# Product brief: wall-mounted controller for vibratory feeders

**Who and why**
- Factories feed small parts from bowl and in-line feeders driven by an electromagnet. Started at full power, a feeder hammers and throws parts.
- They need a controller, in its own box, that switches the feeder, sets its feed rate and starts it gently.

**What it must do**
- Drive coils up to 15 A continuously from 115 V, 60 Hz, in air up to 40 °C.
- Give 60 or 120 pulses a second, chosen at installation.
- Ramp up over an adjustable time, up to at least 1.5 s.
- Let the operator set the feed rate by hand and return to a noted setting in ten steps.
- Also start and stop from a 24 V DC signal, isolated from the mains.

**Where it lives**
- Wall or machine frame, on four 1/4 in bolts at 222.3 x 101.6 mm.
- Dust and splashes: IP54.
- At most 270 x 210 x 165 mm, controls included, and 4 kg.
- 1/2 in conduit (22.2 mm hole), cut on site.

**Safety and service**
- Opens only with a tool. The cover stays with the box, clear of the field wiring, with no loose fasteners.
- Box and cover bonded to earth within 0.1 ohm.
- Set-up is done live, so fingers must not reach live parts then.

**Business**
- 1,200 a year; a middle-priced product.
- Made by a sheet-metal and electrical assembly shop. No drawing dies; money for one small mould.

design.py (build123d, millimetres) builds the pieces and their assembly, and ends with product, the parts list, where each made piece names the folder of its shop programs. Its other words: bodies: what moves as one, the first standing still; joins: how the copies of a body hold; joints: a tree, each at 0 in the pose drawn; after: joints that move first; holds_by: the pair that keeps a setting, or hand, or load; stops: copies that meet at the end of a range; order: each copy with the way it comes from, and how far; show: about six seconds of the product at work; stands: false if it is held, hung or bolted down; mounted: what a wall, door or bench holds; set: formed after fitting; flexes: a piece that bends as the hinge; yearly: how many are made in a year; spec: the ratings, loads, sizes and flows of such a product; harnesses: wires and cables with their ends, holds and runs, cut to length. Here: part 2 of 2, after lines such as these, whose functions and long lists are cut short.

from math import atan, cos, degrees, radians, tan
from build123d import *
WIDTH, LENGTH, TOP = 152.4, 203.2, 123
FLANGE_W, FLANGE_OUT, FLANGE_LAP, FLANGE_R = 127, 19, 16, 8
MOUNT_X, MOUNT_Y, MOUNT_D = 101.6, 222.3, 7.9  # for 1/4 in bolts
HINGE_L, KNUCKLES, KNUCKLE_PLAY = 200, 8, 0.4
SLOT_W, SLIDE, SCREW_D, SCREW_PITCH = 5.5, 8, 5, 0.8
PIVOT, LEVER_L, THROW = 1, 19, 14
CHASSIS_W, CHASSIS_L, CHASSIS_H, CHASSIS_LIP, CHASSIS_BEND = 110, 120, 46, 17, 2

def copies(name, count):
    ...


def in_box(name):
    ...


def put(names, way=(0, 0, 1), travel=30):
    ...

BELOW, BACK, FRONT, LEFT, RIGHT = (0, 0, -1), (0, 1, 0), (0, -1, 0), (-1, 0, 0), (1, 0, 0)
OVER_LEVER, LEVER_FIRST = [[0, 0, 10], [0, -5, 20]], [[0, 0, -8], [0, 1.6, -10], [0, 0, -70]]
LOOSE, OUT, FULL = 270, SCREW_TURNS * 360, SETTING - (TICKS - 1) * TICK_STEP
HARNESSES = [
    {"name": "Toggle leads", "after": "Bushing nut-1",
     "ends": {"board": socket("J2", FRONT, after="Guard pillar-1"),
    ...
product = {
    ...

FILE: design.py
    "order": [  # a jig with a dummy pin lines up the hinge leaves for welding; box and lid are each coated after their last weld
        {"put": copies("Mounting flange", 2)}, put("Wrapper-1"),
        put(copies("Weld standoff", 4) + in_box("Earth stud"), travel=TOP), put("Hinge leaf-1", LEFT),
        *[step for i in (1, 2) for step in (
            {"group": f"bracket {i}", "steps": [{"put": [f"Clamp bracket-{i}"]}, put(f"Weld nut-{i}", BELOW)]},
            put(f"@bracket {i}", RIGHT))],
        put("End wall-1", FRONT), put("End wall-2", BACK),
        {"group": "panel", "steps": [{"put": ["Inner panel-1"]}, put(copies("Block stud", 2), BELOW), put("Terminal block-1"),
                                     put(copies("Block nut", 2))]},
        *[put(names, travel=TOP) for names in ("@panel", copies("Panel washer", 4), copies("Panel screw", 4),
                                               in_box("Toothed washer"), in_box("Earth nut"))],
        {"group": "chassis", "steps": [
            {"put": ["Chassis-1"]}, put(copies("Triac stud", 2)),
            {"put": copies("Board standoff", 4), "path": [[0, 0, 15], [0, 2 * CHASSIS_L, 0]]},
            put("Triac-1", BELOW, 60), put(copies("Triac nut", 2), BELOW, 60)]},
        {"group": "toggle", "steps": [{"put": ["Toggle switch-1", "Toggle lever-1"]},
                                      *[{"put": [name], "path": OVER_LEVER} for name in ("Backing nut-1", "Toggle washer-1")]]},
        {"group": "potentiometer", "steps": [{"put": ["Potentiometer-1", "Potentiometer shaft-1"]}, put("Lock washer-1")]},
        # The knob is moulded round its insert, not pushed on
        {"group": "knob", "steps": [{"put": ["Knob insert-1"]}, put("Knob-1"), put("Dial-1", BELOW), put("Knob cap-1")]},
        {"group": "lid", "steps": [
            {"put": ["Lid-1"]},
            *[put(names, BELOW, 70) for names in ("Hinge leaf-2", ["Earth stud-2", *copies("Chassis stud", 4)], "Gasket-1", "@chassis",
                                                  copies("Chassis washer", 4), copies("Chassis nut", 4), "Toothed washer-2", "Earth nut-2")],
            {"put": ["@toggle"], "path": LEVER_FIRST},
            *[{"put": names, "path": OVER_LEVER} for names in (["Legend plate-1"], ["Boot-1", "Boot nut-1"])],
            put("@potentiometer", BELOW, 90), put(["Seal ring-1", "Seal lip-1"]), put("Bushing nut-1"),
            *[put(names, BELOW) for names in ("Control board-1", copies("Board washer", 4), copies("Guard pillar", 4), "Earth lock nut-2",
                                              "Touch guard-1", copies("Guard washer", 4), copies("Guard screw", 4))],
            put("Warning label-1"), put("@knob"), put("Set screw-1", BACK)]},
        put(in_box("Earth lock nut"), travel=TOP),
        *[put(names, travel=TOP) for names in (copies("Cover spacer", 2), "Block cover-1", copies("Cover nut", 2))],
        put("@lid", travel=100), put("Hinge pin-1", FRONT, HINGE_L + 20),
        put(copies("Clamp", 2), RIGHT), put(copies("Clamp screw", 2), travel=40), put(copies("Stop nut", 2), BELOW),
    ],
    "show": [{"move": {"power": 2 * THROW}, "seconds": 0.5}, {"move": {"feed rate": FULL}, "seconds": 1.2},
             {"move": {"feed rate": 0}, "seconds": 0.8}, {"move": {"power": 0}, "seconds": 0.5},
             {"move": {"screw 1": LOOSE, "screw 2": LOOSE}, "seconds": 0.7},
             {"move": {"clamp 1": SLIDE, "clamp 2": SLIDE}, "seconds": 0.5}, {"move": {"lid": 130}, "seconds": 2}],
    "harnesses": HARNESSES,
    "spec": {"volts": 115, "watts": 1725, "ip": 54, "grams": 3000, "size": [LENGTH + 2 * FLANGE_OUT, None, None],
             "mates": [[name, f"holes {MOUNT_X}"] for name in copies("Mounting flange", 2)]},
    "stands": False,
    "mounted": copies("Mounting flange", 2),
}
